Visit note: mini folding quadcopter with camera

The customer makes radio-controlled toys for a large retail chain. The chain reopens its terms every year and can move orders between assembly plants. They want a pocket-sized folding quadcopter that children and beginners fly from a hand-held remote. They plan 100,000 a year.

What they need:

- Folded, it stows in a pocket in the remote. The remote is already tooled: 54 x 54 mm, 28 mm deep.
- No more than 30 g ready to fly.
- 6 minutes of flight on one charge. It holds its height by itself and can turn a flip.
- A live 0.3 megapixel picture on a phone. It carries nothing else.
- Control out to 30 m.
- Charging from the customer's 5 V lead, which ends in a two-pin plug of 1.25 mm pitch, in 90 minutes or less.
- Folding and unfolding by hand, without tools. Opened, it must stay open in flight and when it bumps into things.
- A finger may force a folding part against the end of its travel with 10 N. A hand may lean on the top with 20 N while it stands on a table.
- It will fall often, from 1.5 m onto hard floors.
- Use is indoors and in calm air outdoors, 5 to 35 °C, with carpet fluff and hair about.
- It is sold as an electric toy under EN IEC 62115. The customer wants the battery out of reach without a tool.
- A place at each rotor for a clip-on guard, which they will sell separately.
- Seasonal staff put it together, so parts that look alike must be hard to mix up.
- Bought parts should be common sizes that more than one maker supplies.

Processes and suppliers are open.

---

**1. What the pocket and the 6 minutes ask**

I allow 25 g, so each rotor lifts 6.25 gf in hover. A flip needs clearly more. The worst handling loads are 10 N sideways on an arm's end, and 20 N on the roof, which is 5 N at each foot. The pocket limits the folded width to 54 mm and the height to 28 mm.

**2. Four arms that fold the same way round**

The fold axes are upright, at the corners of a 30 mm square. Each arm carries its rotor 13.8 mm out and swings 110° anticlockwise from the diagonal.

The alternative is to fold the arms toward each other in pairs. Two rotors on one side would then stand 30 - 2 x 12.5 = 5 mm apart, and the motor pods are 7.2 mm wide, so they collide. Folding in a pinwheel puts one pod on each side, and one arm moulding serves all four corners.

Folded, a rotor axis lies 20.8 mm from the centre line and the guard lug adds 3.8 mm, which makes 49.3 mm across.

**3. The largest propeller that still stows**

Hover power falls as the disc grows, so I want the longest blades that fit. At 38.5 mm diameter, open neighbours clear each other by 49.5 - 38.5 = 11 mm. The limit comes when stowed: each blade lies along a side of the body, and its tip points at the next blade. At 19.25 mm radius they clear by about 2 mm. At 22 mm they would touch.

The user has to line up the blades before stowing. I accept that.

**4. Motors: 6 x 15 mm brushed, direct drive**

A 20 mm long motor would end 1.7 mm above the floor. The lead space, pod floor and foot need 6.7 mm, so 15 mm is the length that fits. Gears would add parts and height.

- Hover needs about 0.23 mN m at 28,000 rpm, against 0.3 mN m steady rating (estimate, to be tested).
- Full throttle gives about 10 gf per rotor (estimate), so 40 / 25 = 1.6 times the weight.
- That takes 0.36 mN m, above the steady rating, so full throttle is for short climbs and flips.
- Stalled, four motors draw 4 x 3.7 / 1.8 = 8.2 A. The board cuts them after 0.2 s.

Steering comes from the four speeds alone. Diagonal rotors turn the same way.

**5. Keeping the arm open**

Friction alone would let a bump shift an arm and move its thrust. Each arm therefore has two holds:

- A 3 x 1 mm O-ring, squeezed by a fifth between post and hub, holds it at any angle: about 9 mN m (estimate).
- A nose on the hub clicks into a notched leaf moulded in the upper shell. Leaving it takes about 15 mN m in all, or 15 / 13.8 = 1.1 N at the motor.

The leaf bends 0.2 to 0.3 mm as the nose leaves. At worst that strains it 1.5 x 0.95 x 0.3 / 5.3² = 1.5 %, only for a moment. ABS is commonly allowed about 1.5 % in repeated use, which leaves nothing for the leaf's sharp root: before release it needs a rounded root or a thinner leaf, and a test over many folds. A separate metal spring would bend more easily, but adds four small pieces.

The hub turns on a 3.2 mm post under the upper shell and on a ring on the lower shell. The shells leave it 0.2 mm of end play, and the screw pulls the post onto its own seat, so tightening cannot lock the arm.

**6. The arm against its stop**

The beam's side meets the shells about 4 mm from the fold axis. 10 N at 13.8 mm gives 138 / 4 = 35 N there and 25 N on the post.

- Beam: 10 x 9.8 = 98 N mm over 20 mm³ is 5 MPa.
- Post: 25 N x 1.7 mm over 3.2 mm³ is 13 MPa.

Both are low: moist PA6 and ABS yield at about 40 MPa, and the notch at the post's root at most doubles its 13 MPa. The beam is a channel open underneath, 4.8 mm wide and 5.9 mm deep, which also carries the motor leads.

**7. Holding a motor that falls**

The can drops in from above onto a shoulder, and four crush ribs grip it over 10 mm. When the aircraft lands flat on its back, the propeller hubs hit first and push the motors onto their shoulders. A cap under four sprung hooks keeps the motor in when another corner hits first or a propeller is pulled off, and keeps hair from the bearing. Glue would need curing time and care from seasonal staff. A silicone foot buttons through the pod's floor, and its shoulder takes the landing, not the leads.

**8. Cell, board and heat**

The cell is a common 701723 pouch, 220 mAh. It gives 5.5 A steady against 3.5 A at full throttle. It hangs on foam tape under the flight board, in a bay 4 mm off the floor, with 0.5 mm to swell.

The board is 0.8 mm FR4, clamped between pillars of both shells. It carries the gyro, barometer, radio, motor switches and charger. Foam shields the barometer from rotor gusts.

The WiFi module gives off 0.9 W. A thermal pad leads this into the board's copper, and 20 slots in the bay's floor let air through. Left standing at 35 °C, the module would reach 35 + 50 = 85 °C with the cell just under the board, and pouch cells are commonly rated to 60 °C. The pad takes up 11 K, so the board itself would stand at 85 - 11 = 74 °C. A thermistor beside the pad therefore has the board cut the module's supply at 55 °C while the rotors stand still. The phone then loses its picture until the board has cooled to 45 °C or the rotors start. Standing warms the board by 50 - 11 = 39 K, so a long stand costs the picture in any air above 55 - 39 = 16 °C. This stays open: to keep the picture at 35 °C, the board may warm by only 55 - 35 = 20 K, which takes a module with less heat or a better path out of the shells. Otherwise the customer must be asked whether the pause will do. How warm the cell gets is still to be measured.

**9. Leads and aerials**

Each motor's two leads climb a duct beside the pod, run along the beam with a slack bow for the swing, pass round the post and leave through a groove under the hub. The leaf's forked end holds them in line while the lower shell goes on. No lead ends on that shell, so it lifts off; only the WiFi aerial has to slip through its window.

The control aerial is a stiff wire inside the left flank. The WiFi aerial leaves through a light window and runs beside the belly, away from the board.

**Making the pieces**

- Shells: injection-moulded ABS, split at 14.1 mm height, with 0.9 mm walls. The upper one is painted, with posts and bearing faces masked.
- Arms, caps, propellers: injection-moulded PA6, tough enough for hooks and crashes. Propeller B is orange, all the others dark. The arm's mould needs two slides outside the pod's fingers, which draw first so that the hooks can spring off the core.
- Feet: silicone, pressed in a closed mould. The soft barb strips out.
- Flight board: etched FR4, with its surface-mount components placed by machine and reflowed. The cell's through-hole socket is soldered afterwards.
- Foam, thermal pad, tape: die cut.
- Bought in common sizes: motors, cell, O-rings, 1.4 x 5 mm screws, slide switch and charging socket.

**Putting it together**

1. Fit motor, cap and foot to each arm.
2. Lay the upper shell upside down. Add barometer foam, O-rings and arms, with like lead colours on each diagonal, since the motors come in two directions.
3. Fit thermal pad and WiFi module to the board, seat the board, and press in the camera.
4. Lay the motor leads in their forks, solder and seal them.
5. Plug in the cell and tape it up.
6. Pass the WiFi aerial through its window, fit the lower shell and drive four screws.
7. Press on the propellers. One pip goes to one-pip corners, two to two. The orange ones have two.
8. Let the aircraft hover briefly, then fold and pack it.

For service, four screws open the belly, and the cell unplugs once it is peeled off its tape. Propellers pull off. Changing a motor means unsoldering its leads and springing the hooks.

**Check against the brief**

| Target | Verdict |
|---|---|
| Pocket 54 x 54 x 28 mm | Width met: 49.3 x 49.3 mm, blades lined up. Height 27 mm as drawn; the tolerances from foot to pressed-on propeller must still be added up against the 1 mm left |
| 30 g | Met: 25 g, of which 15 g is bought units |
| 6 minutes | To be tested: 0.81 Wh / 7 W = 7 min to an empty cell, so little reserve |
| Height hold, flip | To be tested; thrust 1.6 times weight is an estimate |
| Live 0.3 megapixel picture | Met in flight by the bought camera; missed in a long stand above 16 °C, where it pauses while the board cools: open, see 8 |
| 30 m control | To be tested |
| Charge from the 5 V lead in 90 min | Two-pin 1.25 mm socket fitted; time to be tested: 0.22 / 0.28 A = 47 min, plus the taper |
| Folds by hand, stays open | To be tested: 1.1 N at the motor |
| 10 N on an arm | To be tested: beam and post have ample strength, but the end of a thin skirt takes the load when open, and a narrow wall edge when folded |
| 20 N on top | Arm beams 5 x 10.1 / 16 = 3 MPa, of about 40; roof, and the ribs that bear on the WiFi module, to be tested |
| Falls from 1.5 m | To be tested |
| 5 to 35 °C | To be tested: in air of 35 °C the board reaches an estimated 35 + 30 - 11 = 54 °C in flight, and standing it cuts the WiFi module off at 55 °C; how warm the cell gets must be measured |
| Hair and fluff | To be tested: the cap leaves 0.05 mm round the motor's nose |
| EN IEC 62115 | Cell behind four screws; the rest to be tested |
| Guard | A lug on each arm; fit to be tested with the guard |
| No mix-ups | Partly met: one arm serves all corners; pips and lead colours mark the two kinds of propeller and motor, but do not stop a wrong fit. Pips 0.15 mm high are easy to miss, so propeller B is orange, and every aircraft hovers briefly before packing, which shows any rotor that pushes the wrong way |
| Common bought parts | Partly met: the camera needs a second source with the same header, and the cell must be ordered with its plug and lead length |

The weak spots are the leaf's strain over many folds, the WiFi module's heat when left standing, and the 1 mm left in the pocket's height.

design.py (build123d, millimetres) builds the pieces and their assembly, and ends with product, the parts list, where each made piece names the folder of its shop programs. Its other words: bodies: what moves as one, the first standing still; joins: how the copies of a body hold; joints: a tree, each at 0 in the pose drawn; holds_by: the pair that keeps a setting, or hand, or load; stops: copies that meet at the end of a range; followers: pushed along until they touch; cables: drawn only; order: each copy with the way it comes from, and how far; show: about six seconds of the product at work; in_place: wound, tied or threaded where it sits; limbs: a latch, tab or flap that bends as part of its piece; carries: the load of its use; yearly: how many are made in a year; spec: the ratings, loads, sizes and flows of such a product; drives: what moves each axis; tools: tool points with their payload; balances: it walks, flies, swims or balances. Part 1 of 2:

FILE: design.py
"""Pocket quadcopter with four folding arms. The camera looks along -x; switch and charging socket are on +y."""
import functools
import math

from build123d import *


# Axes. Heights are from the floor; corner features are drawn for the rear right corner and turned round the body.
PIVOT = 15  # from the middle to each fold axis, in x and in y
ARM_L = 13.8  # fold axis to rotor axis
CORNERS = (0, 90, 180, 270)  # rear right, front right, front left, rear left
OPEN = 45  # heading of the open arm: on the body's diagonal
SWING = 110  # from open to folded
ARM_SET = 45
BLADE_SET = (39, 55, -7, 65)
STOWED_BLADES = 25  # their angle to the arms when folded
DRAFT = 1
FINE_DRAFT = 0.55
LEAD_IN = 0.3
CRUSH = 0.08  # what a crush rib gives way
PIP_D, PIP_H, PIP_PITCH = 0.8, 0.15, 1.4  # one pip under A propellers and their corners, two under B

# Both shells
WALL = 0.9
SEAM = 14.1
RIM_DRAFT = 2
HUB_END, SKIRT_END = (14.5, -10.3), (15.3, 10.5)  # each side of the rim runs between these: (outward, along)
RIM_SIDES = (((14.6, -4.6), (14, 0), (14.7, 6.2)),  # tail
             ((13.5, -4), (13.5, 4)),  # right
             ((14.2, -3.3), (14.2, 3.3)),  # nose
             ((13, 0),))  # left
HUB_GAP = 0.15  # round the arm's hub
SKIRT_FROM, SKIRT_SPAN = 235, 155
FLANGE_R = 5.5
LENS_HOLE_R = 2.2  # the shells close on the barrel
PORT_W = 4.6  # window for the charging plug and the switch's lever

# Upper shell: each facet of the star is the plane through three of these corners
APEX = (0, 0, 23.1)
VALLEY = (7.6, 0, 21.1)
KNEE = (8, 8, 21.4)
SHOULDER = (10.6, 6.2, 20.6)
RIDGE_END = (11.7, 11.7, 19)
FLANK_FOOT = (11.1, 0, 16.8)
STAR_FACETS = ((APEX, VALLEY, KNEE), (KNEE, SHOULDER, RIDGE_END), (VALLEY, FLANK_FOOT, SHOULDER))
LEDGE_FACETS = ((FLANK_FOOT, (12.8, 0, 15.9), (14.4, 7.3, 16.4)),)
TAIL_EDGE, TAIL_STEP = (12.9, 18.7), (13.7, 15)  # (x, z) at the top and the foot of the tail's slope
TAIL_ROOT = (8.5, 19.1)
TAIL_W, TAIL_RECESS_W, TAIL_RECESS_Y = 16.6, 10.8, 0.8
CAMERA_HOOD_W, CAMERA_HOOD_X, CAMERA_HOOD_Z = 6.6, 13.7, 17.7
ARCH_R = 3.2
PORT_HOOD_W, PORT_HOOD_Z = 8, 18.2
PORT_NOTCH_W, PORT_NOTCH_Y = 2.6, 11.8
RING_R, RING_WALL, RING_Z, RING_TOP = 4.75, 0.7, 17.9, 19.4
CONE_R, CONE_Z, CONE_TIP_R, CONE_TOP, CONE_FACETS = 3.9, 18.75, 0.8, 20.7, 8
FLANGE_H, FLANGE_BLEND = 0.9, 0.4
LEAF_W, LEAF_T = 3, 0.95  # a leaf hangs behind each hub and catches the open arm
NOTCH_FLANK = 35  # the ramps of its notch, up which the tip of the hub's nose rides
FORK_W, FORK_L = 1.2, 0.7  # its forked end holds the motor's leads in line
POST_R, POST_END, POST_FILLET = 1.6, 11.8, 0.25  # the arm turns on it
PILOT_D, PILOT_TOP = 1.12, 19.6  # for a 1.4 thread-forming screw
PILLAR_X, PILLAR_Y, PILLAR_D = 5.7, 10.5, 1.8  # four pillars clamp the flight board
PIN_D, PIN_L, PIN_PLAY = 0.9, 1.8, 0.2  # two of them locate it and the lower shell
PINS = ((PILLAR_X, PILLAR_Y), (-PILLAR_X, -PILLAR_Y))
RIB_T, RIB_Y = 0.8, 3.6  # ribs that bear on the WiFi module
POCKET_Z, POCKET_PLAY, POCKET_RIB_R = 14.4, 0.1, 0.3  # the camera is pressed in between crush ribs
FOAM_SEAT_Z = 17.7

# Lower shell
TRAY_Z, TRAY_BEVEL_Z, TRAY_BEVEL = 9.7, 11.6, 1.6
BAY_L, BAY_TOP_L, BAY_W, BAY_Z, BAY_R = 27.2, 28.8, 19.8, 4, 1.3
VENT_L, VENT_W, VENT_PITCH, VENTS, VENT_ROW_PITCH, VENT_ROWS = 4, 1, 2.8, 5, 6.4, 4  # in the bay's floor
LUG_R, LUG_TOP, SKIRT_FOOT = 4.15, 11.4, 11.2
SPIGOT_H, SPIGOT_T = 0.8, 0.9  # second bearing of the arm's hub
LEAD_WAY_W, LEAD_WAY_FROM, LEAD_WAY_TO = 3.4, 1.9, 5.3  # groove under the hub's rim, wider than the leaf and its fork
HEAD_SEAT_D, HEAD_SEAT_Z, SCREW_HOLE_D = 3, 10.9, 1.6
SWITCH_BOX_W, SWITCH_BOX_Z = 10, 10.3
LED_X, LED_Y = 8.2, 10.7  # four lights shine down and outward
LIGHT_W, LIGHT_Y, LIGHT_TOP, LIGHT_FLARE = 2.2, 10.3, 11.5, 10  # their windows, which also let air through
STOOL_D = 2.8  # under each pillar

# Arm
ARM_WALL = 1
BEAM_W, BEAM_Z, BEAM_TOP, BEAM_EDGE = 4.8, 11.5, 17.4, 0.3
DIMPLE_X, DIMPLE_D, DIMPLE_DEPTH = 7, 1.2, 0.1  # on the beam's top
CHANNEL_W, DOOR_W, DOOR_TOP = 2.4, 2.2, 15.2  # way of the leads through beam and hub
HUB_R, HUB_TOP = 3.7, 17.8
HUB_BORE_R, HUB_ROOF, RUNNING_PLAY = 3.05, 15.8, 0.1
GLAND_R, GLAND_Z = 2.4, 16.6  # squeezes the friction ring by a fifth: 9 mN m hold the arm at any angle
NOSE_R, NOSE_TIP, NOSE_H, NOSE_FLANK = 4.2, 0.2, 0.6, 50  # clicks into the leaf, and bends it aside to come out: 15 mN m with the ring
POD_R, POD_END_R = 3.6, 2.7
POD_Z, POD_TAPER_Z, POD_TOP = 3.4, 7.5, 22.7
POD_FLOOR_T, SEAT_R = 0.8, 2.6  # the floor carries the foot, and a shoulder the motor's rim
POD_RIB_R = 0.6  # four straight crush ribs grip the can all along the closed part of the pod
HOOK_R, HOOK_LAND = 2.75, 0.1  # the ribs run on, without grip, up four fingers and end in hooks over the cap's rim, as deep as the mould lets go
CAP_T, CAP_RIM, CAP_PLAY = 0.6, 0.22, 0.05  # the cap is pressed in between the fingers, and keeps hair from the motor's bearing
WINDOW_W, WINDOW_Z, WINDOW_R = 2.7, 18.6, 0.7
DUCT_W, DUCT_REACH, DUCT_Z = 3, 5, 6.3
DUCT_WALL, DUCT_SLOT = 0.6, 0.9
GUARD_W, GUARD_R, GUARD_Z = 5, 4.4, 16.1  # lug for a propeller guard
GUARD_LEG_W, GUARD_LEG_R, GUARD_LEG_Z = 1, 4.1, 14.3

# Foot
FOOT_D = 3.6
NECK_D, BARB_D, BARB_H = 1.6, 2.4, 0.8  # buttoned through the pod's floor

# Propeller
PROP_R = 19.25
PROP_HUB_D, PROP_Z, PROP_TOP, PROP_CROWN = 3.6, 22.9, 27, 0.8
PROP_BORE_D, PROP_BORE_TOP = 0.86, 26.3
CRUSH_R = 0.15  # three ribs in the bore give way to the shaft and spare the hub
BLADE_Z, CAMBER_R, BLADE_EDGE = 24.7, 14, 0.23
BLADE_ROWS = ((0.3, 32, 1.5, 1.1), (2.5, 29, 1.95, 0.8), (5, 24, 2.45, 0.65), (8, 18, 3, 0.55), (12, 12, 3.35, 0.55), (14.5, 10, 3.2, 0.55), (16.5, 9, 2.7, 0.55),
              (18, 8, 1.95, 0.55), (18.9, 7, 1.1, 0.55), (PROP_R, 7, 0.3, 0.3))  # radius, pitch angle, half chord, thickness
BLADE_SECTION = ((-1, 0), (-0.75, 0.7), (0, 1), (0.75, 0.7), (1, 0))  # shares of the half chord, and of the thickness over the edge's
PIP_ROW = 2  # the row that carries the pips

# Bought units
MOTOR_D, MOTOR_L, MOTOR_Z = 6, 15, 21.7  # coreless 6 x 15; MOTOR_Z is its front face
MOTOR_NOSE_D, SHAFT_D, SHAFT_OUT = 2.2, 0.8, 4.5
SCREW_D, SCREW_L, SCREW_HEAD_D, SCREW_HEAD_H = 1.4, 5, 2.7, 1.16
FRICTION_BORE, FRICTION_CORD = 3, 1  # O-ring
RELIEF_W, RELIEF_T = 1.6, 0.7  # bead of sealant round each pair of motor leads
CELL_L, CELL_W, CELL_T = 23, 17, 7  # pouch 701723
CELL_SEAL_L, CELL_BOARD_L, CELL_END_T = 3.5, 1.5, 3.6  # its protection board lies on the sealed end and stands out beyond it
TAPE_L, TAPE_W, TAPE_R, TAPE_T = 18, 13, 1, 0.5
LENS_D, LENS_X = 4.4, 15.2
CAMERA_W, CAMERA_L = 4.6, 2.6
WIFI_L, WIFI_W, WIFI_Y, WIFI_BOARD_T = 14, 11, 0.5, 0.8
WIFI_CAN_W, WIFI_CAN_T = 7.2, 1.4  # the can faces the flight board
STACK_L, STACK_W, STACK_H, STACK_Y, STACK_PITCH = 3.2, 2.9, 2.2, 4.3, 1.27  # the module plugs into this socket
STACK_PIN, PLUG_GRIP = 0.4, 0.03  # the grip of the sockets' contacts is drawn as an interference
PAD_W, PAD_R, PAD_T, PAD_SQUEEZE, PAD_Y = 6.5, 0.5, 2, 0.3, -1.1  # thermal pad under the can
FOAM_L, FOAM_W, FOAM_R, FOAM_T = 4, 5, 0.5, 4  # stuck in the canopy; the barometer sinks a quarter of the way into its bare face
POWER_W, POWER_L, POWER_H, POWER_WALL = 4.6, 5, 2.4, 0.4  # socket for the cell's plug
POWER_AT, POWER_PITCH, POWER_LEAD_H = (-10.1, -5.5), 2, 1.6
SOCKET_W, SOCKET_L, SOCKET_H, SOCKET_Y = 4.25, 4.2, 3.4, 12.6  # PicoBlade 53261, two pins at 1.25 pitch
SWITCH_W, SWITCH_L, SWITCH_H, SWITCH_Y = 6.7, 2.6, 1.4, 11.7  # MSK-12C02
LEVER_W, LEVER_H, LEVER_L, LEVER_TRAVEL = 1.3, 1.1, 2.5, 1.5
PEG_D, PEG_X, PEG_Y = 0.9, 1.5, SWITCH_Y - 1.27  # board holes for the switch's pegs

# Flight board
BOARD_X, BOARD_Y, BOARD_T, BOARD_Z = 12.6, 12.3, 0.8, 12.9
BOARD_CORNER, BOARD_WAIST, BOARD_WAIST_W = 2.3, 0.9, 12
BOARD_NOTCH_W = 5  # round the camera
MOTOR_PADS = ((10.9, 9.5), (9.5, 10.9))  # plus and minus, at the rear right corner
BAROMETER_X = 10.1  # under the tail, away from the WiFi module
AERIAL_PAD = (11.3, -3.8)

# Wires, over their sleeves
LEAD_D, CELL_LEAD_D, FLEX_T = 0.5, 0.9, 0.2
COAX_D = 0.8
LEAD_BEND, LEAD_BOW = 1.7, 1.5  # the bow in the beam is the slack for the swing

TRAY_FLOOR = TRAY_Z + WALL
PORT_SILL = SWITCH_BOX_Z + WALL
BOARD_TOP = BOARD_Z + BOARD_T
MOTOR_END = MOTOR_Z - MOTOR_L
CAP_R = MOTOR_D / 2 + CRUSH
CAMERA_X = CAMERA_HOOD_X - WALL - 0.1
BOARD_NOTCH_X = CAMERA_X - CAMERA_L - 0.3
WIFI_Z = BOARD_TOP + PAD_T - PAD_SQUEEZE
WIFI_TOP = WIFI_Z + WIFI_CAN_T + WIFI_BOARD_T
PACK_L, CELL_END_L, CELL_Z = CELL_L + CELL_BOARD_L, CELL_SEAL_L + CELL_BOARD_L, BOARD_Z - TAPE_T - CELL_T
POD_FLOOR = POD_Z + POD_FLOOR_T
INWARD = OPEN + 180
LEAF_R = HUB_R + HUB_GAP
UP = (Align.CENTER, Align.CENTER, Align.MIN)
AT_CORNERS = [Rot(0, 0, corner) * Pos(PIVOT, PIVOT) for corner in CORNERS]


def lean(height, angle=DRAFT):
    """How far a drafted wall moves in over that height."""
    return height * math.tan(math.radians(angle))


def polar(radius, angle):
    return radius * math.cos(math.radians(angle)), radius * math.sin(math.radians(angle))


def turned(point, angle):
    return tuple(Vector(point).rotate(Axis.Z, angle))[:len(point)]


def facet(corners, wall=0):
    """The plane through three corners, facing up, and sunk by a wall's thickness."""
    a, b, c = map(Vector, corners)
    normal = (b - a).cross(c - a)
    return Plane(a, z_dir=normal if normal.Z > 0 else -normal).offset(-wall)


def rim(inset=0):
    """The outline of the seam between the shells."""
    points = [turned(p, corner) for corner, side in zip(CORNERS, RIM_SIDES) for p in (HUB_END, *side, SKIRT_END, (PIVOT, PIVOT))]
    with BuildSketch() as outline:
        Polygon(*points, align=None)
        if inset:
            offset(amount=-inset, kind=Kind.INTERSECTION)
    return outline.sketch


def rim_loft(*levels):
    """The seam's outline led through levels of (height, inset)."""
    with BuildPart() as solid:
        loft([rim(inset).moved(Pos(0, 0, z)) for z, inset in levels], ruled=True)
    return solid.part


def ring_sector(profile, start, span):
    """A profile of (radius, height) revolved from a heading through a span."""
    with BuildPart() as sector:
        with BuildSketch(Plane.XZ.rotated((0, 0, start))):
            Polygon(*profile, align=None)
        revolve(axis=Axis.Z, revolution_arc=span)
    return sector.part


def star(facets, wall):
    """Four rays, each cut from a block by the facets and their mirror images about the diagonal."""
    with BuildPart() as ray:
        with Locations((0, 0, BOARD_Z - 1)):
            Box(PIVOT + 1, PIVOT + 1, PIVOT, align=Align.MIN)
        for corners in facets:
            split(bisect_by=facet(corners, wall), keep=Keep.BOTTOM)
            split(bisect_by=facet([(y, x, z) for x, y, z in corners], wall), keep=Keep.BOTTOM)
    with BuildPart() as rays:
        with PolarLocations(0, len(CORNERS)):
            add(ray.part)
    return rays.part


@functools.cache
def canopy(wall):
    """The upper shell's body as a solid; with a wall, the room inside it, which runs on below the seam."""
    base = BOARD_Z if wall else SEAM
    slope = facet([(TAIL_EDGE[0], 0, TAIL_EDGE[1]), (TAIL_EDGE[0], 1, TAIL_EDGE[1]), (TAIL_STEP[0], 0, TAIL_STEP[1])], wall)
    deck = facet([(TAIL_EDGE[0], 0, TAIL_EDGE[1]), (TAIL_EDGE[0], 1, TAIL_EDGE[1]), (TAIL_ROOT[0], 0, TAIL_ROOT[1])], wall)
    with BuildPart() as tail:
        with BuildSketch(Plane.XY.offset(BOARD_Z - 1)):
            with Locations((TAIL_ROOT[0] - 2, 0)):
                Rectangle(PIVOT, TAIL_W, align=(Align.MIN, Align.CENTER))
        extrude(amount=PIVOT)
        split(bisect_by=slope, keep=Keep.BOTTOM)
        split(bisect_by=deck, keep=Keep.BOTTOM)
    with BuildPart() as recess:
        with BuildSketch(Plane.XY.offset(BOARD_Z - 1 if wall else TAIL_STEP[1])):
            with Locations((PIVOT, TAIL_RECESS_Y)):
                Rectangle(PIVOT, TAIL_RECESS_W + 2 * wall)
        extrude(amount=RING_TOP - BOARD_Z, taper=-DRAFT)
        add(tail.part, mode=Mode.SUBTRACT)
        split(bisect_by=slope, keep=Keep.TOP)
    with BuildPart() as body:
        add(star(STAR_FACETS, wall))
        add(star(LEDGE_FACETS, wall))
        add(tail.part)
        add(recess.part, mode=Mode.SUBTRACT)
        with BuildSketch(Plane.XY.offset(CAMERA_HOOD_Z - wall)):
            Rectangle(CAMERA_HOOD_X - wall, CAMERA_HOOD_W - 2 * wall, align=(Align.MAX, Align.CENTER))
        extrude(amount=BOARD_Z - 1 - CAMERA_HOOD_Z + wall, taper=-DRAFT)
        with BuildSketch(Plane.XY.offset(PORT_HOOD_Z - wall)):
            Rectangle(PORT_HOOD_W - 2 * wall, PIVOT, align=(Align.CENTER, Align.MIN))
        extrude(amount=BOARD_Z - 1 - PORT_HOOD_Z + wall, taper=-DRAFT)
        if not wall:
            with BuildSketch(Plane.YZ.offset(-PIVOT)):
                with Locations((0, SEAM)):
                    Circle(ARCH_R)
            extrude(amount=PIVOT - CAMERA_X)
        add(rim_loft(*((z, wall + lean(z - SEAM, RIM_DRAFT)) for z in (base, APEX[2] + 1))), mode=Mode.INTERSECT)
    return body.part


@functools.cache
def canopy_room():
    """The room in the upper shell, less the rings that roof the hubs."""
    with BuildPart() as room:
        add(canopy(WALL))
        with BuildSketch(Plane.XY.offset(RING_Z)):
            with Locations(*AT_CORNERS):
                Circle(RING_R + 0.15)
        extrude(amount=APEX[2] - RING_Z, taper=-DRAFT, mode=Mode.SUBTRACT)
    return room.part


@functools.cache
def arm_room(z, depth):
    """What the four hubs and beams sweep, from a height up or down by depth. Its flat sides are the arms' stops."""
    half, reach, folded = BEAM_W / 2 + 0.02, FLANGE_R + 2, OPEN + SWING
    first, last = Vector(polar(half, OPEN - 90)), Vector(polar(half, folded + 90))
    with BuildPart() as room:
        with BuildSketch(Plane.XY.offset(z)):
            Circle(HUB_R + HUB_GAP)
        extrude(amount=depth, taper=-FINE_DRAFT)
        with BuildSketch(Plane.XY.offset(z)):
            Polygon(first, first + polar(reach, OPEN), polar(reach, OPEN + SWING / 2), last + polar(reach, folded), last, align=None)
        extrude(amount=depth, taper=-FINE_DRAFT)
    return [place * room.part for place in AT_CORNERS]


def lens_hole():
    with BuildPart() as hole:
        with BuildSketch(Plane.YZ.offset(-LENS_X - 1)):
            with Locations((0, SEAM)):
                Circle(LENS_HOLE_R)
        extrude(amount=LENS_X + 2 - CAMERA_X)
    return hole.part


def port_window(z):
    """The window in the right side, from a height to beyond the seam, toward which it widens."""
    with BuildPart() as window:
        with BuildSketch(Plane.XY.offset(z)):
            with Locations((0, PORT_NOTCH_Y - 1)):
                Rectangle(PORT_W, PIVOT - PORT_NOTCH_Y + 1, align=(Align.CENTER, Align.MIN))
        extrude(amount=SEAM - z + math.copysign(0.5, SEAM - z), taper=-DRAFT)
    return window.part


def pilots():
    with BuildPart() as pilot:
        with BuildSketch(Plane.XZ):
            Polygon((0, POST_END), (SCREW_D / 2, POST_END), (PILOT_D / 2, POST_END + LEAD_IN), (PILOT_D / 2 - lean(PILOT_TOP - POST_END, FINE_DRAFT), PILOT_TOP), (0, PILOT_TOP), align=None)
        revolve(axis=Axis.Z)
    return [place * pilot.part for place in AT_CORNERS]


def turret():
    """Ring and faceted cone over a fold axis, with the skirt that stops the open arm."""
    flange_top = SEAM + FLANGE_H
    with BuildPart() as part:
        with BuildSketch(Plane.XZ) as ring:
            Polygon((0, RING_Z), (HUB_R, RING_Z), (HUB_R, SEAM), (FLANGE_R, SEAM), (FLANGE_R - 0.02, flange_top - 0.15), (FLANGE_R - 0.15, flange_top),
                    (RING_R + lean(RING_TOP - flange_top, FINE_DRAFT), flange_top), (RING_R, RING_TOP), (RING_R - RING_WALL, RING_TOP),
                    (RING_R - RING_WALL - 0.05, CONE_Z), (0, CONE_Z), align=None)
            fillet(ring.vertices().group_by(Axis.Y)[-1], 0.3)
            fillet(ring.vertices().sort_by_distance((RING_R, flange_top, 0))[0], FLANGE_BLEND)
        revolve(axis=Axis.Z)
        add(ring_sector([(POST_R, SEAM - 1), (FLANGE_R + 1, SEAM - 1), (FLANGE_R + 1, RING_Z), (POST_R, RING_Z)], SKIRT_FROM + SKIRT_SPAN, 360 - SKIRT_SPAN), mode=Mode.SUBTRACT)
        for z, radius in ((CONE_Z, CONE_R), (CONE_TOP, CONE_TIP_R)):
            with BuildSketch(Plane.XY.offset(z)):
                RegularPolygon(radius, CONE_FACETS)
        loft(ruled=True)
    return part.part


def nose(play=0, flank=NOSE_FLANK):
    """The wedge on the back of a hub that points along +x, seen from above; with play, the notch that takes it."""
    tip, root = NOSE_R + play, HUB_R - 0.3
    half = NOSE_TIP / 2 + play / 2
    wide = half + lean(tip - root, 90 - flank)
    with BuildSketch() as outline:
        Polygon((-tip, half), (-tip, -half), (-root, -wide), (-root, wide), align=None)
    return outline.sketch


def leaf():
    """The spring behind a hub whose arm is open along +x. The hub's nose rests in its notch, and the motor's leads in its fork."""
    with BuildPart() as part:
        with BuildSketch(Plane.XY.offset(RING_Z)):
            with Locations((-LEAF_R, 0)):
                Rectangle(LEAF_T, LEAF_W, align=(Align.MAX, Align.CENTER))
        extrude(amount=LUG_TOP - FORK_L - RING_Z, taper=FINE_DRAFT)
        with BuildSketch(Plane.YZ):
            mouth = FORK_W / 2 + 0.15
            Polygon((-FORK_W / 2, LUG_TOP), (-FORK_W / 2, LUG_TOP - FORK_L + 0.2), (-mouth, LUG_TOP - FORK_L), (mouth, LUG_TOP - FORK_L),
                    (FORK_W / 2, LUG_TOP - FORK_L + 0.2), (FORK_W / 2, LUG_TOP), align=None)
        extrude(amount=-LEAD_WAY_TO, mode=Mode.SUBTRACT)
        with BuildSketch(Plane.XY.offset(LUG_TOP)):
            add(nose(0.03, NOTCH_FLANK))
        extrude(amount=NOSE_H + 0.4, mode=Mode.SUBTRACT)
    return part.part


def camera_pocket():
    """Two cheeks and a roof round the camera's holder. Crush ribs centre it, and press it against the front wall; the flex leaves between the cheeks."""
    roof, back = SEAM + CAMERA_W / 2, CAMERA_L - CAMERA_X
    rib_y, rib_x = CAMERA_W / 2 - CRUSH + POCKET_RIB_R, back - CRUSH + POCKET_RIB_R
    with BuildPart() as pocket:
        with BuildSketch(Plane.XY.offset(POCKET_Z)):
            with Locations((-CAMERA_HOOD_X, 0)):
                Rectangle(CAMERA_HOOD_X + back + POCKET_PLAY + RIB_T, CAMERA_W + 2 * (POCKET_PLAY + RIB_T), align=(Align.MIN, Align.CENTER))
        extrude(amount=APEX[2] - POCKET_Z, taper=-FINE_DRAFT)
        with BuildSketch(Plane.XY.offset(POCKET_Z)):
            with Locations((-CAMERA_X, 0)):
                Rectangle(CAMERA_L + POCKET_PLAY, CAMERA_W + 2 * POCKET_PLAY, align=(Align.MIN, Align.CENTER))
        extrude(amount=roof - POCKET_Z, mode=Mode.SUBTRACT)
        with BuildSketch(Plane.XY.offset(POCKET_Z)):
            with Locations((back, 0)):
                Rectangle(2 * RIB_T, CAMERA_W - 1.6, align=(Align.MIN, Align.CENTER))
        extrude(amount=APEX[2] - POCKET_Z, taper=FINE_DRAFT, mode=Mode.SUBTRACT)
        ribs = [(x, side * y) for side in (1, -1) for x, y in ((0.5 - CAMERA_X, rib_y), (back - 0.6, rib_y), (rib_x, CAMERA_W / 2 - 0.4))]
        with Locations(*((x, y, POCKET_Z) for x, y in ribs)):
            Cone(POCKET_RIB_R - 0.2, POCKET_RIB_R, 2 * LEAD_IN, align=UP)
            with Locations((0, 0, 2 * LEAD_IN)):
                Cylinder(POCKET_RIB_R, roof - POCKET_Z, align=UP)
        add(lens_hole(), mode=Mode.SUBTRACT)
    return pocket.part


def upper_fittings():
    """Ribs over the WiFi module, the camera's pocket, the seat of the barometer's foam and pillars for the flight board, cut to the canopy."""
    with BuildPart() as fittings:
        with BuildSketch(Plane.XY.offset(WIFI_TOP)):
            with Locations((0, WIFI_Y)):
                with GridLocations(0, 2 * RIB_Y, 1, 2):
                    Rectangle(WIFI_L - 3, RIB_T)
                Rectangle(RIB_T, 2 * RIB_Y)
        extrude(amount=APEX[2] - WIFI_TOP, taper=-FINE_DRAFT)
        add(camera_pocket())
        with BuildSketch(Plane.XY.offset(FOAM_SEAT_Z)):
            with Locations((BAROMETER_X - FOAM_L / 2 + 0.6, 0)):
                Rectangle(FOAM_L + 1, FOAM_W - 1, align=(Align.MIN, Align.CENTER))
        extrude(amount=APEX[2] - FOAM_SEAT_Z, taper=-DRAFT)
        with BuildSketch(Plane.XY.offset(BOARD_TOP)):
            with GridLocations(2 * PILLAR_X, 2 * PILLAR_Y, 2, 2):
                Circle(PILLAR_D / 2 - 0.1)
        extrude(amount=APEX[2] - BOARD_TOP, taper=-FINE_DRAFT)
        add(canopy(WALL / 2), mode=Mode.INTERSECT)
        with BuildSketch(Plane.XY.offset(BOARD_TOP)):
            with Locations(*PINS):
                Circle(PIN_D / 2)
        extrude(amount=-PIN_L)
        chamfer(fittings.edges().group_by(Axis.Z)[0], 0.2)
    return fittings.part


@functools.cache
def make_upper_shell():
    with BuildPart() as post:
        with BuildSketch(Plane.XZ) as profile:
            tip, collar = POST_R - lean(RING_Z - POST_END, FINE_DRAFT), POST_R + 2 * POST_FILLET
            Polygon((0, POST_END), (tip - 0.15, POST_END), (tip, POST_END + LEAD_IN), (POST_R, RING_Z), (collar, RING_Z), (collar, CONE_Z), (0, CONE_Z), align=None)
            fillet(profile.vertices().sort_by_distance((POST_R, RING_Z, 0))[0], POST_FILLET)
        revolve(axis=Axis.Z)
    with BuildPart() as shell:
        add(canopy(0))
        with Locations(*AT_CORNERS):
            add(turret())
        add(canopy_room(), mode=Mode.SUBTRACT)
        add(arm_room(RING_Z, BOARD_Z - RING_Z), mode=Mode.SUBTRACT)
        add(lens_hole(), mode=Mode.SUBTRACT)
        add(port_window(PORT_HOOD_Z - WALL), mode=Mode.SUBTRACT)
        with BuildSketch(Plane.XY.offset(PORT_HOOD_Z - WALL)):  # notch for a finger nail on the plug
            with Locations((0, PORT_NOTCH_Y)):
                Rectangle(PORT_NOTCH_W, PIVOT - PORT_NOTCH_Y, align=(Align.CENTER, Align.MIN))
        extrude(amount=2 * WALL, taper=-3, mode=Mode.SUBTRACT)
        with Locations(*AT_CORNERS):
            add(post.part)
        add(pilots(), mode=Mode.SUBTRACT)
        add(upper_fittings())
        with Locations(*(place * Rot(0, 0, OPEN) for place in AT_CORNERS)):
            add(leaf())
    return shell.part


@functools.cache
def tray(wall):
    """The lower shell's body with the battery bay as a solid; with a wall, the room inside it, which runs on above the seam."""
    top = SEAM + (1 if wall else 0)
    knee, floor = TRAY_BEVEL_Z + wall / 3, TRAY_Z + wall
    mouth, inset = (top, wall + lean(SEAM - top, 2 * RIM_DRAFT)), wall + lean(SEAM - knee, 2 * RIM_DRAFT)
    with BuildPart() as bay:
        for z, length in ((TRAY_BEVEL_Z, BAY_TOP_L), (BAY_Z, BAY_L)):
            with BuildSketch(Plane.XY.offset(z + wall)):
                RectangleRounded(length - 2 * wall, BAY_W - 2 * wall - 2 * lean(TRAY_BEVEL_Z - z), BAY_R - wall)
        loft(ruled=True)
        if not wall:
            fillet(bay.edges().group_by(Axis.Z)[0], 0.7)
        add(rim_loft(mouth, (knee, inset), (BAY_Z - 1, inset + lean(knee - BAY_Z + 1, RIM_DRAFT))), mode=Mode.INTERSECT)  # flush at nose and tail
    with BuildPart() as body:
        add(rim_loft(mouth, (knee, inset), (floor, inset + TRAY_BEVEL - wall / 2)))
        add(bay.part)
        with BuildSketch(Plane.XY.offset(SWITCH_BOX_Z + wall)):
            Rectangle(SWITCH_BOX_W - 2 * wall, RIM_SIDES[1][0][0] - 0.4 - wall, align=(Align.CENTER, Align.MIN))
        extrude(amount=BOARD_Z - SWITCH_BOX_Z - wall, taper=-DRAFT)
    return body.part


@functools.cache
def tray_room():
    """The room in the lower shell, into whose corners the solid lugs reach."""
    with BuildPart() as room:
        add(tray(WALL))
        with BuildSketch(Plane.XY.offset(LUG_TOP)):
            with Locations(*AT_CORNERS):
                Circle(LUG_R - 0.1)
        extrude(amount=TRAY_FLOOR - 0.1 - LUG_TOP, taper=-RIM_DRAFT, mode=Mode.SUBTRACT)
    return room.part


def lead_ways():
    """Grooves in the lugs, through which the motors' leads pass under the hubs, and the tracks of the hubs' noses in the skirts."""
    with BuildPart() as way:
        with BuildSketch(Plane.XY.offset(TRAY_FLOOR).rotated((0, 0, INWARD))):
            with Locations((LEAD_WAY_FROM, 0)):
                Rectangle(LEAD_WAY_TO - LEAD_WAY_FROM, LEAD_WAY_W, align=(Align.MIN, Align.CENTER))
        extrude(amount=LUG_TOP + SPIGOT_H + 0.1 - TRAY_FLOOR, taper=-3)
        track = NOSE_R + HUB_GAP
        add(ring_sector([(HUB_R, LUG_TOP), (track, LUG_TOP), (track + lean(SEAM + 1 - LUG_TOP), SEAM + 1), (HUB_R, SEAM + 1)], INWARD, SWING + 14))
    return [place * way.part for place in AT_CORNERS]


def light_windows():
    """Openings under the four lights, through the tray's floor and bevel; they flare downward."""
    with BuildPart() as windows:
        with BuildSketch(Plane.XY.offset(LIGHT_TOP)):
            with GridLocations(2 * LED_X, LIGHT_Y + PIVOT, 2, 2):
                RectangleRounded(LIGHT_W, PIVOT - LIGHT_Y, 0.5)
        extrude(amount=TRAY_Z - 0.1 - LIGHT_TOP, taper=-LIGHT_FLARE)
    return windows.part


def pips(count):
    """A row of round pips along y, standing on z = 0 and pointing down."""
    with BuildPart() as row:
        with GridLocations(0, PIP_PITCH, 1, count):
            Cone(PIP_D / 2 - PIP_H, PIP_D / 2 + PIP_H, 2 * PIP_H)
    return row.part


def lug():
    """The round lug under a fold axis, with its half of the skirt and the neck that floors the leads' groove."""
    with BuildPart() as part:
        with BuildSketch(Plane.XY.offset(LUG_TOP)):
            Circle(LUG_R)
        extrude(amount=TRAY_Z - LUG_TOP, taper=RIM_DRAFT)
        fillet(part.edges().group_by(Axis.Z)[0], 0.3)
        with BuildSketch(Plane.XY.offset(TRAY_BEVEL_Z).rotated((0, 0, INWARD))):
            Rectangle(LEAD_WAY_TO + WALL, LEAD_WAY_W + 2 * WALL, align=(Align.MIN, Align.CENTER))
        extrude(amount=TRAY_Z - TRAY_BEVEL_Z, taper=2 * RIM_DRAFT)
        add(ring_sector([(HUB_R, TRAY_FLOOR - 0.3), (LUG_R + 0.4, TRAY_FLOOR - 0.3), (FLANGE_R - 0.05, SKIRT_FOOT), (FLANGE_R, SEAM), (HUB_R, SEAM)], SKIRT_FROM, SKIRT_SPAN))
    return part.part


def spigot():
    """What stands on a lug, inside the arm's hub: its second bearing, and the seat that the screw draws against the post."""
    outer = HUB_BORE_R + lean(HUB_ROOF - BEAM_Z, FINE_DRAFT) - RUNNING_PLAY
    top = LUG_TOP + SPIGOT_H
    with BuildPart() as part:
        with BuildSketch(Plane.XZ):
            Polygon((0, LUG_TOP), (outer, LUG_TOP), (outer, top - LEAD_IN), (outer - 0.2, top), (outer - SPIGOT_T, top), (outer - SPIGOT_T - LEAD_IN, POST_END), (0, POST_END), align=None)
        revolve(axis=Axis.Z)
    return part.part


@functools.cache
def make_lower_shell():
    with BuildPart() as shell:
        add(tray(0))
        with Locations(*AT_CORNERS):
            add(lug())
        add(tray_room(), mode=Mode.SUBTRACT)
        add(arm_room(LUG_TOP, SEAM + 1 - LUG_TOP), mode=Mode.SUBTRACT)
        with Locations(*AT_CORNERS):
            add(spigot())
        add(lead_ways(), mode=Mode.SUBTRACT)
        add(lens_hole(), mode=Mode.SUBTRACT)
        add(port_window(PORT_SILL), mode=Mode.SUBTRACT)
        with BuildSketch(Plane.XY.offset(BAY_Z)):
            with GridLocations(VENT_ROW_PITCH, VENT_PITCH, VENT_ROWS, VENTS):
                SlotOverall(VENT_L, VENT_W)
        extrude(amount=WALL, mode=Mode.SUBTRACT)
        add(light_windows(), mode=Mode.SUBTRACT)
        with BuildSketch(Plane.XY.offset(BOARD_Z)):
            with GridLocations(2 * PILLAR_X, 2 * PILLAR_Y, 2, 2):
                Circle(STOOL_D / 2)
        extrude(amount=TRAY_FLOOR - 0.1 - BOARD_Z, taper=-DRAFT)
        with Locations(Plane.XY.offset(BOARD_Z)):
            with GridLocations(2 * PILLAR_X, 2 * PILLAR_Y, 2, 2):
                CounterSinkHole((PIN_D + PIN_PLAY) / 2, PIN_D / 2 + LEAD_IN, BOARD_Z - TRAY_FLOOR - 0.3, 90)
        with Locations(Plane(origin=(0, 0, TRAY_Z), z_dir=(0, 0, -1))):
            with GridLocations(2 * PIVOT, 2 * PIVOT, 2, 2):
                CounterBoreHole(SCREW_HOLE_D / 2, HEAD_SEAT_D / 2, HEAD_SEAT_Z - TRAY_Z, POST_END - TRAY_Z)
        for place, count in zip(AT_CORNERS, (1, 2, 1, 2)):
            with Locations(place * Rot(0, 0, INWARD) * Pos(LUG_R - 1, 0, TRAY_Z)):
                add(pips(count))
    return shell.part


def pod_radius(z):
    """Below the beam's top the pod narrows with its draft."""
    return POD_R - lean(BEAM_TOP - z, FINE_DRAFT)


def pod_bore():
    """The room for the motor, open upward: over the floor a well for the leads, then the shoulder, and the bore with its ribs and hooks."""
    can, under = MOTOR_D / 2, MOTOR_Z + CAP_RIM + CAP_R - HOOK_R + 0.02
    rib_at = can - CRUSH + POD_RIB_R
    slack, hook = rib_at - can, rib_at - HOOK_R
    with BuildPart() as rib:
        with BuildSketch(Plane.XZ):
            Polygon((0, MOTOR_END), (POD_RIB_R, MOTOR_END), (POD_RIB_R, WINDOW_Z - 1.5), (slack, WINDOW_Z - 0.5), (slack, under - hook + slack), (hook, under),
                    (hook, under + HOOK_LAND), (slack - 0.1, POD_TOP), (0, POD_TOP), align=None)
        revolve(axis=Axis.Z)
    with BuildPart() as bore:
        with BuildSketch(Plane.XZ):
            Polygon((0, POD_Z), (NECK_D / 2 + 0.2, POD_Z), (NECK_D / 2, POD_Z + 0.2), (NECK_D / 2, POD_FLOOR), (POD_END_R - 0.6, POD_FLOOR), (SEAT_R, MOTOR_END), (can, MOTOR_END),
                    (can + lean(POD_TOP - MOTOR_END, FINE_DRAFT), POD_TOP), (0, POD_TOP), align=None)
        revolve(axis=Axis.Z)
        with PolarLocations(rib_at, 4):
            add(rib.part, mode=Mode.SUBTRACT)
    return bore.part


def nose_flat():
    """A shallow flat up the hub's back, down which the mould reaches the top of the nose."""
    with BuildPart() as flat:
        with BuildSketch(Plane.XY.offset(BEAM_Z + NOSE_H)):
            with Locations((0.12 - HUB_R, 0)):
                Rectangle(2, 1.6, align=(Align.MAX, Align.CENTER))
        extrude(amount=HUB_TOP - BEAM_Z, taper=-FINE_DRAFT)
    return flat.part


def gland():
    """The seat of the friction ring, open upward."""
    with BuildPart() as seat:
        with BuildSketch(Plane.XZ):
            Polygon((0, GLAND_Z), (GLAND_R, GLAND_Z), (GLAND_R, HUB_TOP - LEAD_IN), (GLAND_R + 0.2, HUB_TOP), (0, HUB_TOP), align=None)
        revolve(axis=Axis.Z)
    return seat.part


@functools.cache
def arm_hollow():
    """The room inside an arm that is open downward: hub, channel, duct and the leads' door into the pod."""
    duct_x, duct_w = ARM_L - DUCT_REACH, DUCT_W - 2 * DUCT_WALL - 0.2
    with BuildPart() as hollow:
        with BuildSketch(Plane.XZ):
            Polygon((0, GLAND_Z), (POST_R + RUNNING_PLAY, GLAND_Z), (POST_R + RUNNING_PLAY, HUB_ROOF), (HUB_BORE_R, HUB_ROOF),
                    (HUB_BORE_R + lean(HUB_ROOF - BEAM_Z, FINE_DRAFT), BEAM_Z), (0, BEAM_Z), align=None)
        revolve(axis=Axis.Z)
        fillet(hollow.edges().filter_by(GeomType.CIRCLE).group_by(Axis.Z)[1].sort_by(SortBy.RADIUS)[-1], 0.3)
        with BuildSketch(Plane.XY.offset(BEAM_TOP - ARM_WALL)):  # channel in the beam
            with Locations((HUB_R, 0)):
                Rectangle(duct_x - HUB_R - 0.1, CHANNEL_W, align=(Align.MIN, Align.CENTER))
        extrude(amount=BEAM_Z - BEAM_TOP + ARM_WALL, taper=-FINE_DRAFT)
        with BuildSketch(Plane.XY.offset(DOOR_TOP)):  # its door into the hub
            with Locations((POST_R, 0)):
                Rectangle(HUB_R + 1 - POST_R, DOOR_W, align=(Align.MIN, Align.CENTER))
        extrude(amount=BEAM_Z - DOOR_TOP, taper=-FINE_DRAFT)
        for start, width in ((duct_x + DUCT_WALL, duct_w), (duct_x - 1, DUCT_SLOT)):  # duct and its slot
            with BuildSketch(Plane.XY.offset(BEAM_TOP - ARM_WALL)):
                with Locations((start, 0)):
                    Rectangle(ARM_L - POD_R - start, width, align=(Align.MIN, Align.CENTER))
            extrude(amount=POD_Z - BEAM_TOP + ARM_WALL, taper=-FINE_DRAFT)
        with BuildSketch(Plane.XY.offset(MOTOR_END - 0.2)):
            with Locations((duct_x + 1, 0)):
                Rectangle(DUCT_REACH - 1 - POD_END_R + 0.9, duct_w - 0.1, align=(Align.MIN, Align.CENTER))
        extrude(amount=POD_Z - MOTOR_END + 0.2, taper=-FINE_DRAFT)
    return hollow.part


def pod_body():
    with BuildPart() as body:
        with BuildSketch(Plane.XZ) as profile:
            with BuildLine():
                side = Polyline((POD_END_R, POD_Z), (0, POD_Z), (0, POD_TOP), (POD_R, POD_TOP), (POD_R, BEAM_TOP), (pod_radius(POD_TAPER_Z), POD_TAPER_Z))
                TangentArc(side @ 1, side @ 0, tangent=side % 1)
            make_face()
            for end in (0, -1):
                fillet(profile.vertices().group_by(Axis.Y)[end].sort_by(Axis.X)[-1], 0.3)
        revolve(axis=Axis.Z)
    return body.part


def pod():
    with BuildPart() as windows:
        with BuildSketch(Plane.YZ) as window:
            Polygon((-WINDOW_W / 2 + 0.1, WINDOW_Z), (WINDOW_W / 2 - 0.1, WINDOW_Z), (WINDOW_W / 2 + 0.1, POD_TOP + 1), (-WINDOW_W / 2 - 0.1, POD_TOP + 1), align=None)
            fillet(window.vertices().group_by(Axis.Y)[0], WINDOW_R)
        extrude(amount=POD_R + 1)
    with BuildPart() as guard_lug:
        with BuildSketch(Plane.XY.offset(BEAM_TOP)):
            Circle(GUARD_R)
        extrude(amount=GUARD_Z - BEAM_TOP, taper=DRAFT)
        with BuildSketch(Plane.XY.offset(GUARD_Z)):
            Circle(GUARD_LEG_R)
        extrude(amount=GUARD_LEG_Z - GUARD_Z, taper=DRAFT)
        with BuildSketch(Plane.XY.offset(GUARD_Z)):
            Rectangle(3 * GUARD_R, GUARD_W - 2 * GUARD_LEG_W)
        extrude(amount=GUARD_LEG_Z - GUARD_Z, taper=-DRAFT, mode=Mode.SUBTRACT)
        with BuildSketch(Plane.XY.offset(BEAM_TOP)):
            Rectangle(2 * GUARD_R, GUARD_W, align=(Align.MIN, Align.CENTER))
        extrude(amount=GUARD_LEG_Z - BEAM_TOP, taper=DRAFT, mode=Mode.INTERSECT)
    with BuildPart() as part:
        add(pod_body())
        with PolarLocations(0, 4, 45):
            add(windows.part, mode=Mode.SUBTRACT)
        add(guard_lug.part)
    return part.part


@functools.cache
def make_arm():
    """About its fold axis, pointing along +x."""
    with BuildPart() as beam:
        with BuildSketch(Plane.XY.offset(BEAM_TOP)):
            Rectangle(ARM_L, BEAM_W, align=(Align.MIN, Align.CENTER))
        extrude(amount=BEAM_Z - BEAM_TOP, taper=FINE_DRAFT)
        fillet(beam.edges().filter_by(Axis.X).group_by(Axis.Z)[-1], BEAM_EDGE)
        with Locations((DIMPLE_X, 0, BEAM_TOP)):
            Hole(DIMPLE_D / 2, DIMPLE_DEPTH)
    with BuildPart() as arm:
        with BuildSketch(Plane.XZ):
            Polygon((0, BEAM_Z), (HUB_R - lean(BEAM_TOP - BEAM_Z, FINE_DRAFT), BEAM_Z), (HUB_R, BEAM_TOP), (HUB_R - 0.2, HUB_TOP), (0, HUB_TOP), align=None)
        revolve(axis=Axis.Z)
        add(nose_flat(), mode=Mode.SUBTRACT)
        with BuildSketch(Plane.XY.offset(BEAM_Z)):
            add(nose())
        extrude(amount=NOSE_H)
        add(beam.part)
        with BuildSketch(Plane.XY.offset(BEAM_Z)):
            with Locations((ARM_L - SEAT_R, 0)):
                Rectangle(DUCT_REACH - SEAT_R, DUCT_W + 0.1, align=(Align.MAX, Align.CENTER))
        extrude(amount=DUCT_Z - BEAM_Z, taper=FINE_DRAFT)
        with Locations((ARM_L, 0)):
            add(pod())
            add(pod_bore(), mode=Mode.SUBTRACT)
        add(arm_hollow(), mode=Mode.SUBTRACT)
        add(gland(), mode=Mode.SUBTRACT)
    return arm.part


def make_motor_cap():
    """Its underside is on z = 0; the pod's hooks lie on the chamfer."""
    with BuildPart() as cap:
        Cylinder(CAP_R, CAP_T, align=UP)
        chamfer(cap.edges().group_by(Axis.Z)[-1], CAP_T - CAP_RIM)
        Hole(MOTOR_NOSE_D / 2 + CAP_PLAY)
    return cap.part


def make_foot():
    """Its shoulder bears on the pod's floor; only the barb stands inside."""
    with BuildPart() as foot:
        with BuildSketch(Plane.XZ):
            with BuildLine():
                side = Polyline((0, 0), (0, POD_FLOOR + BARB_H), (NECK_D / 2 - 0.2, POD_FLOOR + BARB_H), (BARB_D / 2, POD_FLOOR + 0.2), (BARB_D / 2, POD_FLOOR), (NECK_D / 2, POD_FLOOR),
                                (NECK_D / 2, POD_Z), (FOOT_D / 2, POD_Z), (FOOT_D / 2, FOOT_D / 2))
                TangentArc(side @ 1, side @ 0, tangent=side % 1)
            make_face()
        revolve(axis=Axis.Z)
    return foot.part


def camber(hand, angle, y):
    """Height of a blade's middle line at y across it."""
    return BLADE_Z + hand * lean(y, angle) - y * y / (2 * CAMBER_R)


def propeller(hand, marks):
    """hand 1 lifts as it turns anticlockwise from above, -1 clockwise. The blades are hollow underneath and thin out to both edges and the tip."""
    with BuildPart() as blade:
        for radius, angle, half, thickness in BLADE_ROWS:
            stations = [(across * half, BLADE_EDGE + full * (thickness - BLADE_EDGE)) for across, full in BLADE_SECTION]
            back, face = ([(y, camber(hand, angle, y) + side * t / 2) for y, t in stations] for side in (1, -1))
            with BuildSketch(Plane.YZ.offset(radius)):
                with BuildLine():
                    Spline(*back)
                    Line(back[-1], face[-1])
                    Spline(*reversed(face))
                    Line(face[0], back[0])
                make_face()
        loft()
        radius, angle, _, thickness = BLADE_ROWS[PIP_ROW]
        with Locations(Pos(radius, 0, BLADE_Z - thickness / 2) * Rot(hand * angle, 0, 0) * Rot(0, 0, 90)):
            add(pips(marks))
    with BuildPart() as prop:
        with Locations((0, 0, PROP_Z)):
            Cylinder(PROP_HUB_D / 2, PROP_TOP - PROP_Z, align=UP)
        fillet(prop.edges().group_by(Axis.Z)[-1], PROP_CROWN)
        with PolarLocations(0, 2):
            add(blade.part)
        with BuildSketch(Plane.XY.offset(PROP_Z)):
            Circle(PROP_BORE_D / 2)
            with PolarLocations(SHAFT_D / 2 - CRUSH + CRUSH_R, 3):
                Circle(CRUSH_R, mode=Mode.SUBTRACT)
        extrude(amount=PROP_BORE_TOP - PROP_Z, mode=Mode.SUBTRACT)
        with Locations((0, 0, PROP_Z)):
            Cone(PROP_BORE_D / 2 + LEAD_IN, PROP_BORE_D / 2 - LEAD_IN, 2 * LEAD_IN, align=UP, mode=Mode.SUBTRACT)
    return prop.part


def make_propeller_a():
    return propeller(-1, 1)


def make_propeller_b():
    return propeller(1, 2)


def board_outline():
    """A square cut back at the hubs, notched round the camera and drawn in on the left side."""
    rear_corner = [(BOARD_X, BOARD_Y - BOARD_CORNER), (BOARD_X - BOARD_CORNER, BOARD_Y)]
    front_corner = [(-x, y) for x, y in reversed(rear_corner)]
    notch = [(-BOARD_X, BOARD_NOTCH_W / 2), (-BOARD_NOTCH_X, BOARD_NOTCH_W / 2)]
    right = [*rear_corner, *front_corner, *notch]
    left = [(x, -y) for x, y in reversed(right)]
    waist = [(-BOARD_WAIST_W / 2, -BOARD_Y), (0, BOARD_WAIST - BOARD_Y), (BOARD_WAIST_W / 2, -BOARD_Y)]
    return [*right, *left[:-2], *waist, *left[-2:]]


def make_flight_board():
    with BuildPart() as board:
        with BuildSketch():
            Polygon(*board_outline(), align=None)
            with Locations(*PINS):
                Circle((PIN_D + PIN_PLAY) / 2, mode=Mode.SUBTRACT)
            with Locations((-PEG_X, PEG_Y), (PEG_X, PEG_Y)):
                Circle(PEG_D / 2, mode=Mode.SUBTRACT)
        extrude(amount=BOARD_T)
    return board.part


def make_cell_tape():
    with BuildPart() as tape:
        with BuildSketch():
            RectangleRounded(TAPE_L, TAPE_W, TAPE_R)
        extrude(amount=TAPE_T)
    return tape.part


def make_barometer_foam():
    with BuildPart() as foam:
        with BuildSketch():
            RectangleRounded(FOAM_L, FOAM_W, FOAM_R)
        extrude(amount=FOAM_T)
    return foam.part


def make_thermal_pad():
    with BuildPart() as pad:
        with BuildSketch():
            RectangleRounded(PAD_W, PAD_W, PAD_R)
        extrude(amount=PAD_T)
    return pad.part

def make_motor_can():
    """Front face on z = 0."""
    with BuildPart() as can:
        with Locations((0, 0, -MOTOR_L)):
            Cylinder(MOTOR_D / 2, MOTOR_L, align=UP)
        fillet(can.edges().group_by(Axis.Z)[-1], 0.4)
        Cylinder(MOTOR_NOSE_D / 2, 0.5, align=UP)
        with Locations((0, 0, -MOTOR_L)):  # the brush cap lies inside the rolled rim
            Cylinder(MOTOR_D / 2 - 0.5, 0.4, align=UP, mode=Mode.SUBTRACT)
        with Locations((0, 0, 0.5)):
            Hole(SHAFT_D / 2 + 0.03, MOTOR_L - 1.5)
    return can.part


def make_motor_shaft():
    with BuildPart() as shaft:
        with Locations((0, 0, 3 - MOTOR_L)):
            Cylinder(SHAFT_D / 2, SHAFT_OUT + MOTOR_L - 3, align=UP)
        chamfer(shaft.edges().group_by(Axis.Z)[-1], 0.1)
    return shaft.part


def make_screw():
    with BuildPart() as screw:
        with BuildSketch(Plane.XZ) as profile:
            Polygon((0, -SCREW_L), (0.15, -SCREW_L), (SCREW_D / 2, 1.1 - SCREW_L), (SCREW_D / 2, 0), (SCREW_HEAD_D / 2, 0), (SCREW_HEAD_D / 2, SCREW_HEAD_H), (0, SCREW_HEAD_H), align=None)
            fillet(profile.vertices().group_by(Axis.Y)[-1].sort_by(Axis.X)[-1], 0.55)
        revolve(axis=Axis.Z)
        with BuildSketch(Plane.XY.offset(SCREW_HEAD_H)):
            Rectangle(1.5, 0.35)
            Rectangle(0.35, 1.5)
        extrude(amount=-0.7, mode=Mode.SUBTRACT)
    return screw.part


def make_friction_ring():
    with BuildPart() as ring:
        Torus((FRICTION_BORE + FRICTION_CORD) / 2, FRICTION_CORD / 2)
    return ring.part


def make_lead_relief():
    """It hangs under z = 0, at the rear right motor's pads."""
    plus, minus = map(Vector, MOTOR_PADS)
    with BuildPart() as bead:
        with BuildSketch():
            SlotCenterPoint((plus + minus) / 2, plus, RELIEF_W)
        extrude(amount=-RELIEF_T)
        fillet(bead.edges().group_by(Axis.Z)[0], 0.4)
        with Locations(*MOTOR_PADS):
            Hole(LEAD_D / 2 + 0.05)
    return bead.part


def make_cell():
    with BuildPart() as cell:
        with Locations((CELL_END_L / 2, 0)):
            Box(PACK_L - CELL_END_L, CELL_W, CELL_T, align=UP)
        fillet(cell.edges().filter_by(Axis.X), 1.5)
        with Locations((-PACK_L / 2, 0)):
            Box(CELL_END_L, CELL_W - 3, CELL_END_T, align=(Align.MIN, Align.CENTER, Align.MIN))
    return cell.part


def cell_plug_body(grip=0):
    """It hangs under z = 0. One cut corner keys it, and its leads leave toward +y."""
    x, y = (POWER_W + grip) / 2 - POWER_WALL, (POWER_L + grip) / 2 - POWER_WALL
    with BuildPart() as body:
        with BuildSketch(Plane.XY.offset(-POWER_H)):
            Polygon((-x, -y), (x - 0.7, -y), (x, 0.7 - y), (x, y), (-x, y), align=None)
        extrude(amount=POWER_H - POWER_WALL)
    return body.part


def make_cell_socket():
    """It hangs under z = 0, and is open downward."""
    with BuildPart() as socket:
        Box(POWER_W, POWER_L, POWER_H, align=(Align.CENTER, Align.CENTER, Align.MAX))
        add(cell_plug_body(), mode=Mode.SUBTRACT)
        with BuildSketch(Plane.XY.offset(-POWER_H)):  # notch for the leads
            Rectangle(POWER_PITCH + CELL_LEAD_D + 0.2, POWER_L, align=(Align.CENTER, Align.MIN))
        extrude(amount=POWER_H - POWER_LEAD_H + CELL_LEAD_D / 2 + 0.1, mode=Mode.SUBTRACT)
    return socket.part


def make_cell_plug():
    with BuildPart() as plug:
        add(cell_plug_body(PLUG_GRIP))
        chamfer(plug.edges().group_by(Axis.Z)[-1], 0.2)
    return plug.part


def make_camera():
    """The holder's front face is at x = 0, and the lens looks along -x."""
    with BuildPart() as camera:
        Box(CAMERA_L, CAMERA_W, CAMERA_W, align=(Align.MIN, Align.CENTER, Align.CENTER))
        with BuildSketch(Plane.YZ):
            Circle(LENS_D / 2)
        extrude(amount=CAMERA_X - LENS_X)
        with BuildSketch(Plane.YZ.offset(CAMERA_X - LENS_X)):  # notches for the focusing key
            with PolarLocations(LENS_D / 2, 8, 22.5):
                Circle(0.3)
        extrude(amount=0.7, mode=Mode.SUBTRACT)
        with Locations(Plane(origin=(CAMERA_X - LENS_X, 0, 0), z_dir=(-1, 0, 0))):
            CounterSinkHole(0.45, 0.8, 0.5, 100)
    return camera.part


def stack_pins(width):
    """The pins between WiFi module and flight board, seen from above. The flat one keys them."""
    with BuildSketch() as pins:
        with GridLocations(STACK_PITCH, STACK_PITCH, 2, 2):
            Rectangle(width, width)
        with Locations((STACK_PITCH / 2, STACK_PITCH / 2)):
            Rectangle(width + 0.3, width)
    return pins.sketch


def make_wifi_module():
    """The can's lid is on z = 0, and the header's pins point down beside it."""
    header_z = BOARD_TOP + STACK_H - WIFI_Z
    with BuildPart() as module:
        with Locations((0, 0, WIFI_CAN_T)):
            Box(WIFI_L, WIFI_W, WIFI_BOARD_T, align=UP)
        with Locations((0, 0.3 - WIFI_W / 2)):
            Box(WIFI_L - 0.6, WIFI_CAN_W, WIFI_CAN_T, align=(Align.CENTER, Align.MIN, Align.MIN))
        with Locations((0, STACK_Y - WIFI_Y, header_z)):
            Box(STACK_L, STACK_W, WIFI_CAN_T - header_z, align=UP)
        with BuildSketch(Plane((0, STACK_Y - WIFI_Y, header_z))):
            add(stack_pins(STACK_PIN))
        extrude(amount=0.4 - STACK_H)
    return module.part


def make_wifi_socket():
    with BuildPart() as socket:
        Box(STACK_L, STACK_W, STACK_H, align=UP)
        with BuildSketch(Plane.XY.offset(STACK_H)):
            add(stack_pins(STACK_PIN - PLUG_GRIP))
        extrude(amount=0.2 - STACK_H, mode=Mode.SUBTRACT)
    return socket.part


def make_charge_socket():
    """The mouth is at y = 0 and faces +y."""
    back = (Align.CENTER, Align.MAX, Align.MIN)
    with BuildPart() as socket:
        Box(SOCKET_W, SOCKET_L, SOCKET_H, align=back)
        with Locations((0, -0.7)):  # ears that are soldered down
            Box(SOCKET_W + 3, SOCKET_L - 1.4, 1.2, align=back)
        with Locations((0, 0, 0.55)):
            Box(SOCKET_W - 1, SOCKET_L - 1.2, SOCKET_H - 1.1, align=back, mode=Mode.SUBTRACT)
        with Locations((0, -0.8, SOCKET_H / 2 - 0.3)):
            with GridLocations(1.25, 0, 2, 1):
                Box(0.3, SOCKET_L - 1, 0.6, align=back)
    return socket.part


def make_switch_body():
    """It hangs under z = 0; the lever leaves its face at y = 0."""
    with BuildPart() as body:
        Box(SWITCH_W, SWITCH_L, SWITCH_H, align=(Align.CENTER, Align.MAX, Align.MAX))
        with Locations((0, 0, -SWITCH_H / 2)):
            Box(LEVER_W + LEVER_TRAVEL, 0.6, LEVER_H + 0.06, align=(Align.CENTER, Align.MAX, Align.CENTER), mode=Mode.SUBTRACT)
        with Locations((-PEG_X, PEG_Y - SWITCH_Y), (PEG_X, PEG_Y - SWITCH_Y)):
            Cylinder(PEG_D / 2 - 0.05, 0.5, align=UP)
    return body.part


def make_switch_lever():
    with BuildPart() as lever:
        with Locations((0, -0.57, -SWITCH_H / 2)):
            Box(LEVER_W, LEVER_L + 0.57, LEVER_H, align=(Align.CENTER, Align.MIN, Align.CENTER))
        chamfer(lever.edges().filter_by(Axis.Z).group_by(Axis.Y)[-1], 0.2)
    return lever.part


AT_ARMS = [place * Rot(0, 0, OPEN + ARM_SET) for place in AT_CORNERS]
AT_PODS = [place * Pos(ARM_L, 0) for place in AT_ARMS]
AT_ROTORS = [Pos(place.position) * Rot(0, 0, heading) for place, heading in zip(AT_PODS, BLADE_SET)]
AT_SWITCH = Pos(0, SWITCH_Y, BOARD_Z)

if __name__ == "__main__":
    arm, foot, cap, can, shaft, screw = make_arm(), make_foot(), make_motor_cap(), make_motor_can(), make_motor_shaft(), make_screw()
    propeller_a, propeller_b, ring, relief = make_propeller_a(), make_propeller_b(), make_friction_ring(), make_lead_relief()
    assembly = Compound(children=[
        Location() * make_upper_shell(),  # Upper shell-1
        Location() * make_lower_shell(),  # Lower shell-1
        *[place * arm for place in AT_ARMS],  # Arm
        *[place * Pos(0, 0, GLAND_Z + FRICTION_CORD / 2) * ring for place in AT_CORNERS],  # Friction ring
        *[place * foot for place in AT_PODS],  # Foot
        *[place * Pos(0, 0, MOTOR_Z) * can for place in AT_PODS],  # Motor can
        *[place * Pos(0, 0, MOTOR_Z) * shaft for place in AT_PODS],  # Motor shaft
        *[place * Pos(0, 0, MOTOR_Z) * cap for place in AT_PODS],  # Motor cap
        *[place * propeller_a for place in AT_ROTORS[0::2]],  # Propeller A
        *[place * propeller_b for place in AT_ROTORS[1::2]],  # Propeller B
        *[place * Pos(0, 0, HEAD_SEAT_Z) * Rot(180, 0, 0) * screw for place in AT_CORNERS],  # Screw
        Pos(0, 0, BOARD_Z) * make_flight_board(),  # Flight board-1
        *[Rot(0, 0, corner) * Pos(0, 0, BOARD_Z) * relief for corner in CORNERS],  # Lead relief
        Pos(0, SOCKET_Y, BOARD_TOP) * make_charge_socket(),  # Charge socket-1
        AT_SWITCH * make_switch_body(),  # Switch body-1
        AT_SWITCH * Pos(LEVER_TRAVEL / 2, 0) * make_switch_lever(),  # Switch lever-1
        Pos(BAROMETER_X, 0, FOAM_SEAT_Z - FOAM_T) * make_barometer_foam(),  # Barometer foam-1
        Pos(0, STACK_Y, BOARD_TOP) * make_wifi_socket(),  # WiFi socket-1
        Pos(0, PAD_Y, BOARD_TOP) * make_thermal_pad(),  # Thermal pad-1
        Pos(0, WIFI_Y, WIFI_Z) * make_wifi_module(),  # WiFi module-1
        Pos(-CAMERA_X, 0, SEAM) * make_camera(),  # Camera-1
        Pos(*POWER_AT, BOARD_Z) * make_cell_socket(),  # Cell socket-1
        Pos(*POWER_AT, BOARD_Z) * make_cell_plug(),  # Cell plug-1
        Pos(CELL_END_L / 2, 0, BOARD_Z - TAPE_T) * make_cell_tape(),  # Cell tape-1
        Pos(0, 0, CELL_Z) * make_cell(),  # Cell-1
    ])

# The product
NAMES = ("rear right", "front right", "front left", "rear left")
PROPELLERS = ("Propeller A-1", "Propeller B-1", "Propeller A-2", "Propeller B-2")
MOTOR = "coreless motor 6 x 15, shaft 0.8, 3.7 V, 60000 rpm unloaded, 1.8 ohm, 0.8 A with its propeller, 2 A stalled"
SWITCH = "slide switch MSK-12C02, SPDT, surface mount, lever 2.5, 12 V 50 mA"
CAMERA = "WiFi camera module 0.3 MP, 3.7 V 0.9 W, with its lens head on a flex, a pin header and an aerial lead"
FOUR = list(enumerate(NAMES, 1))
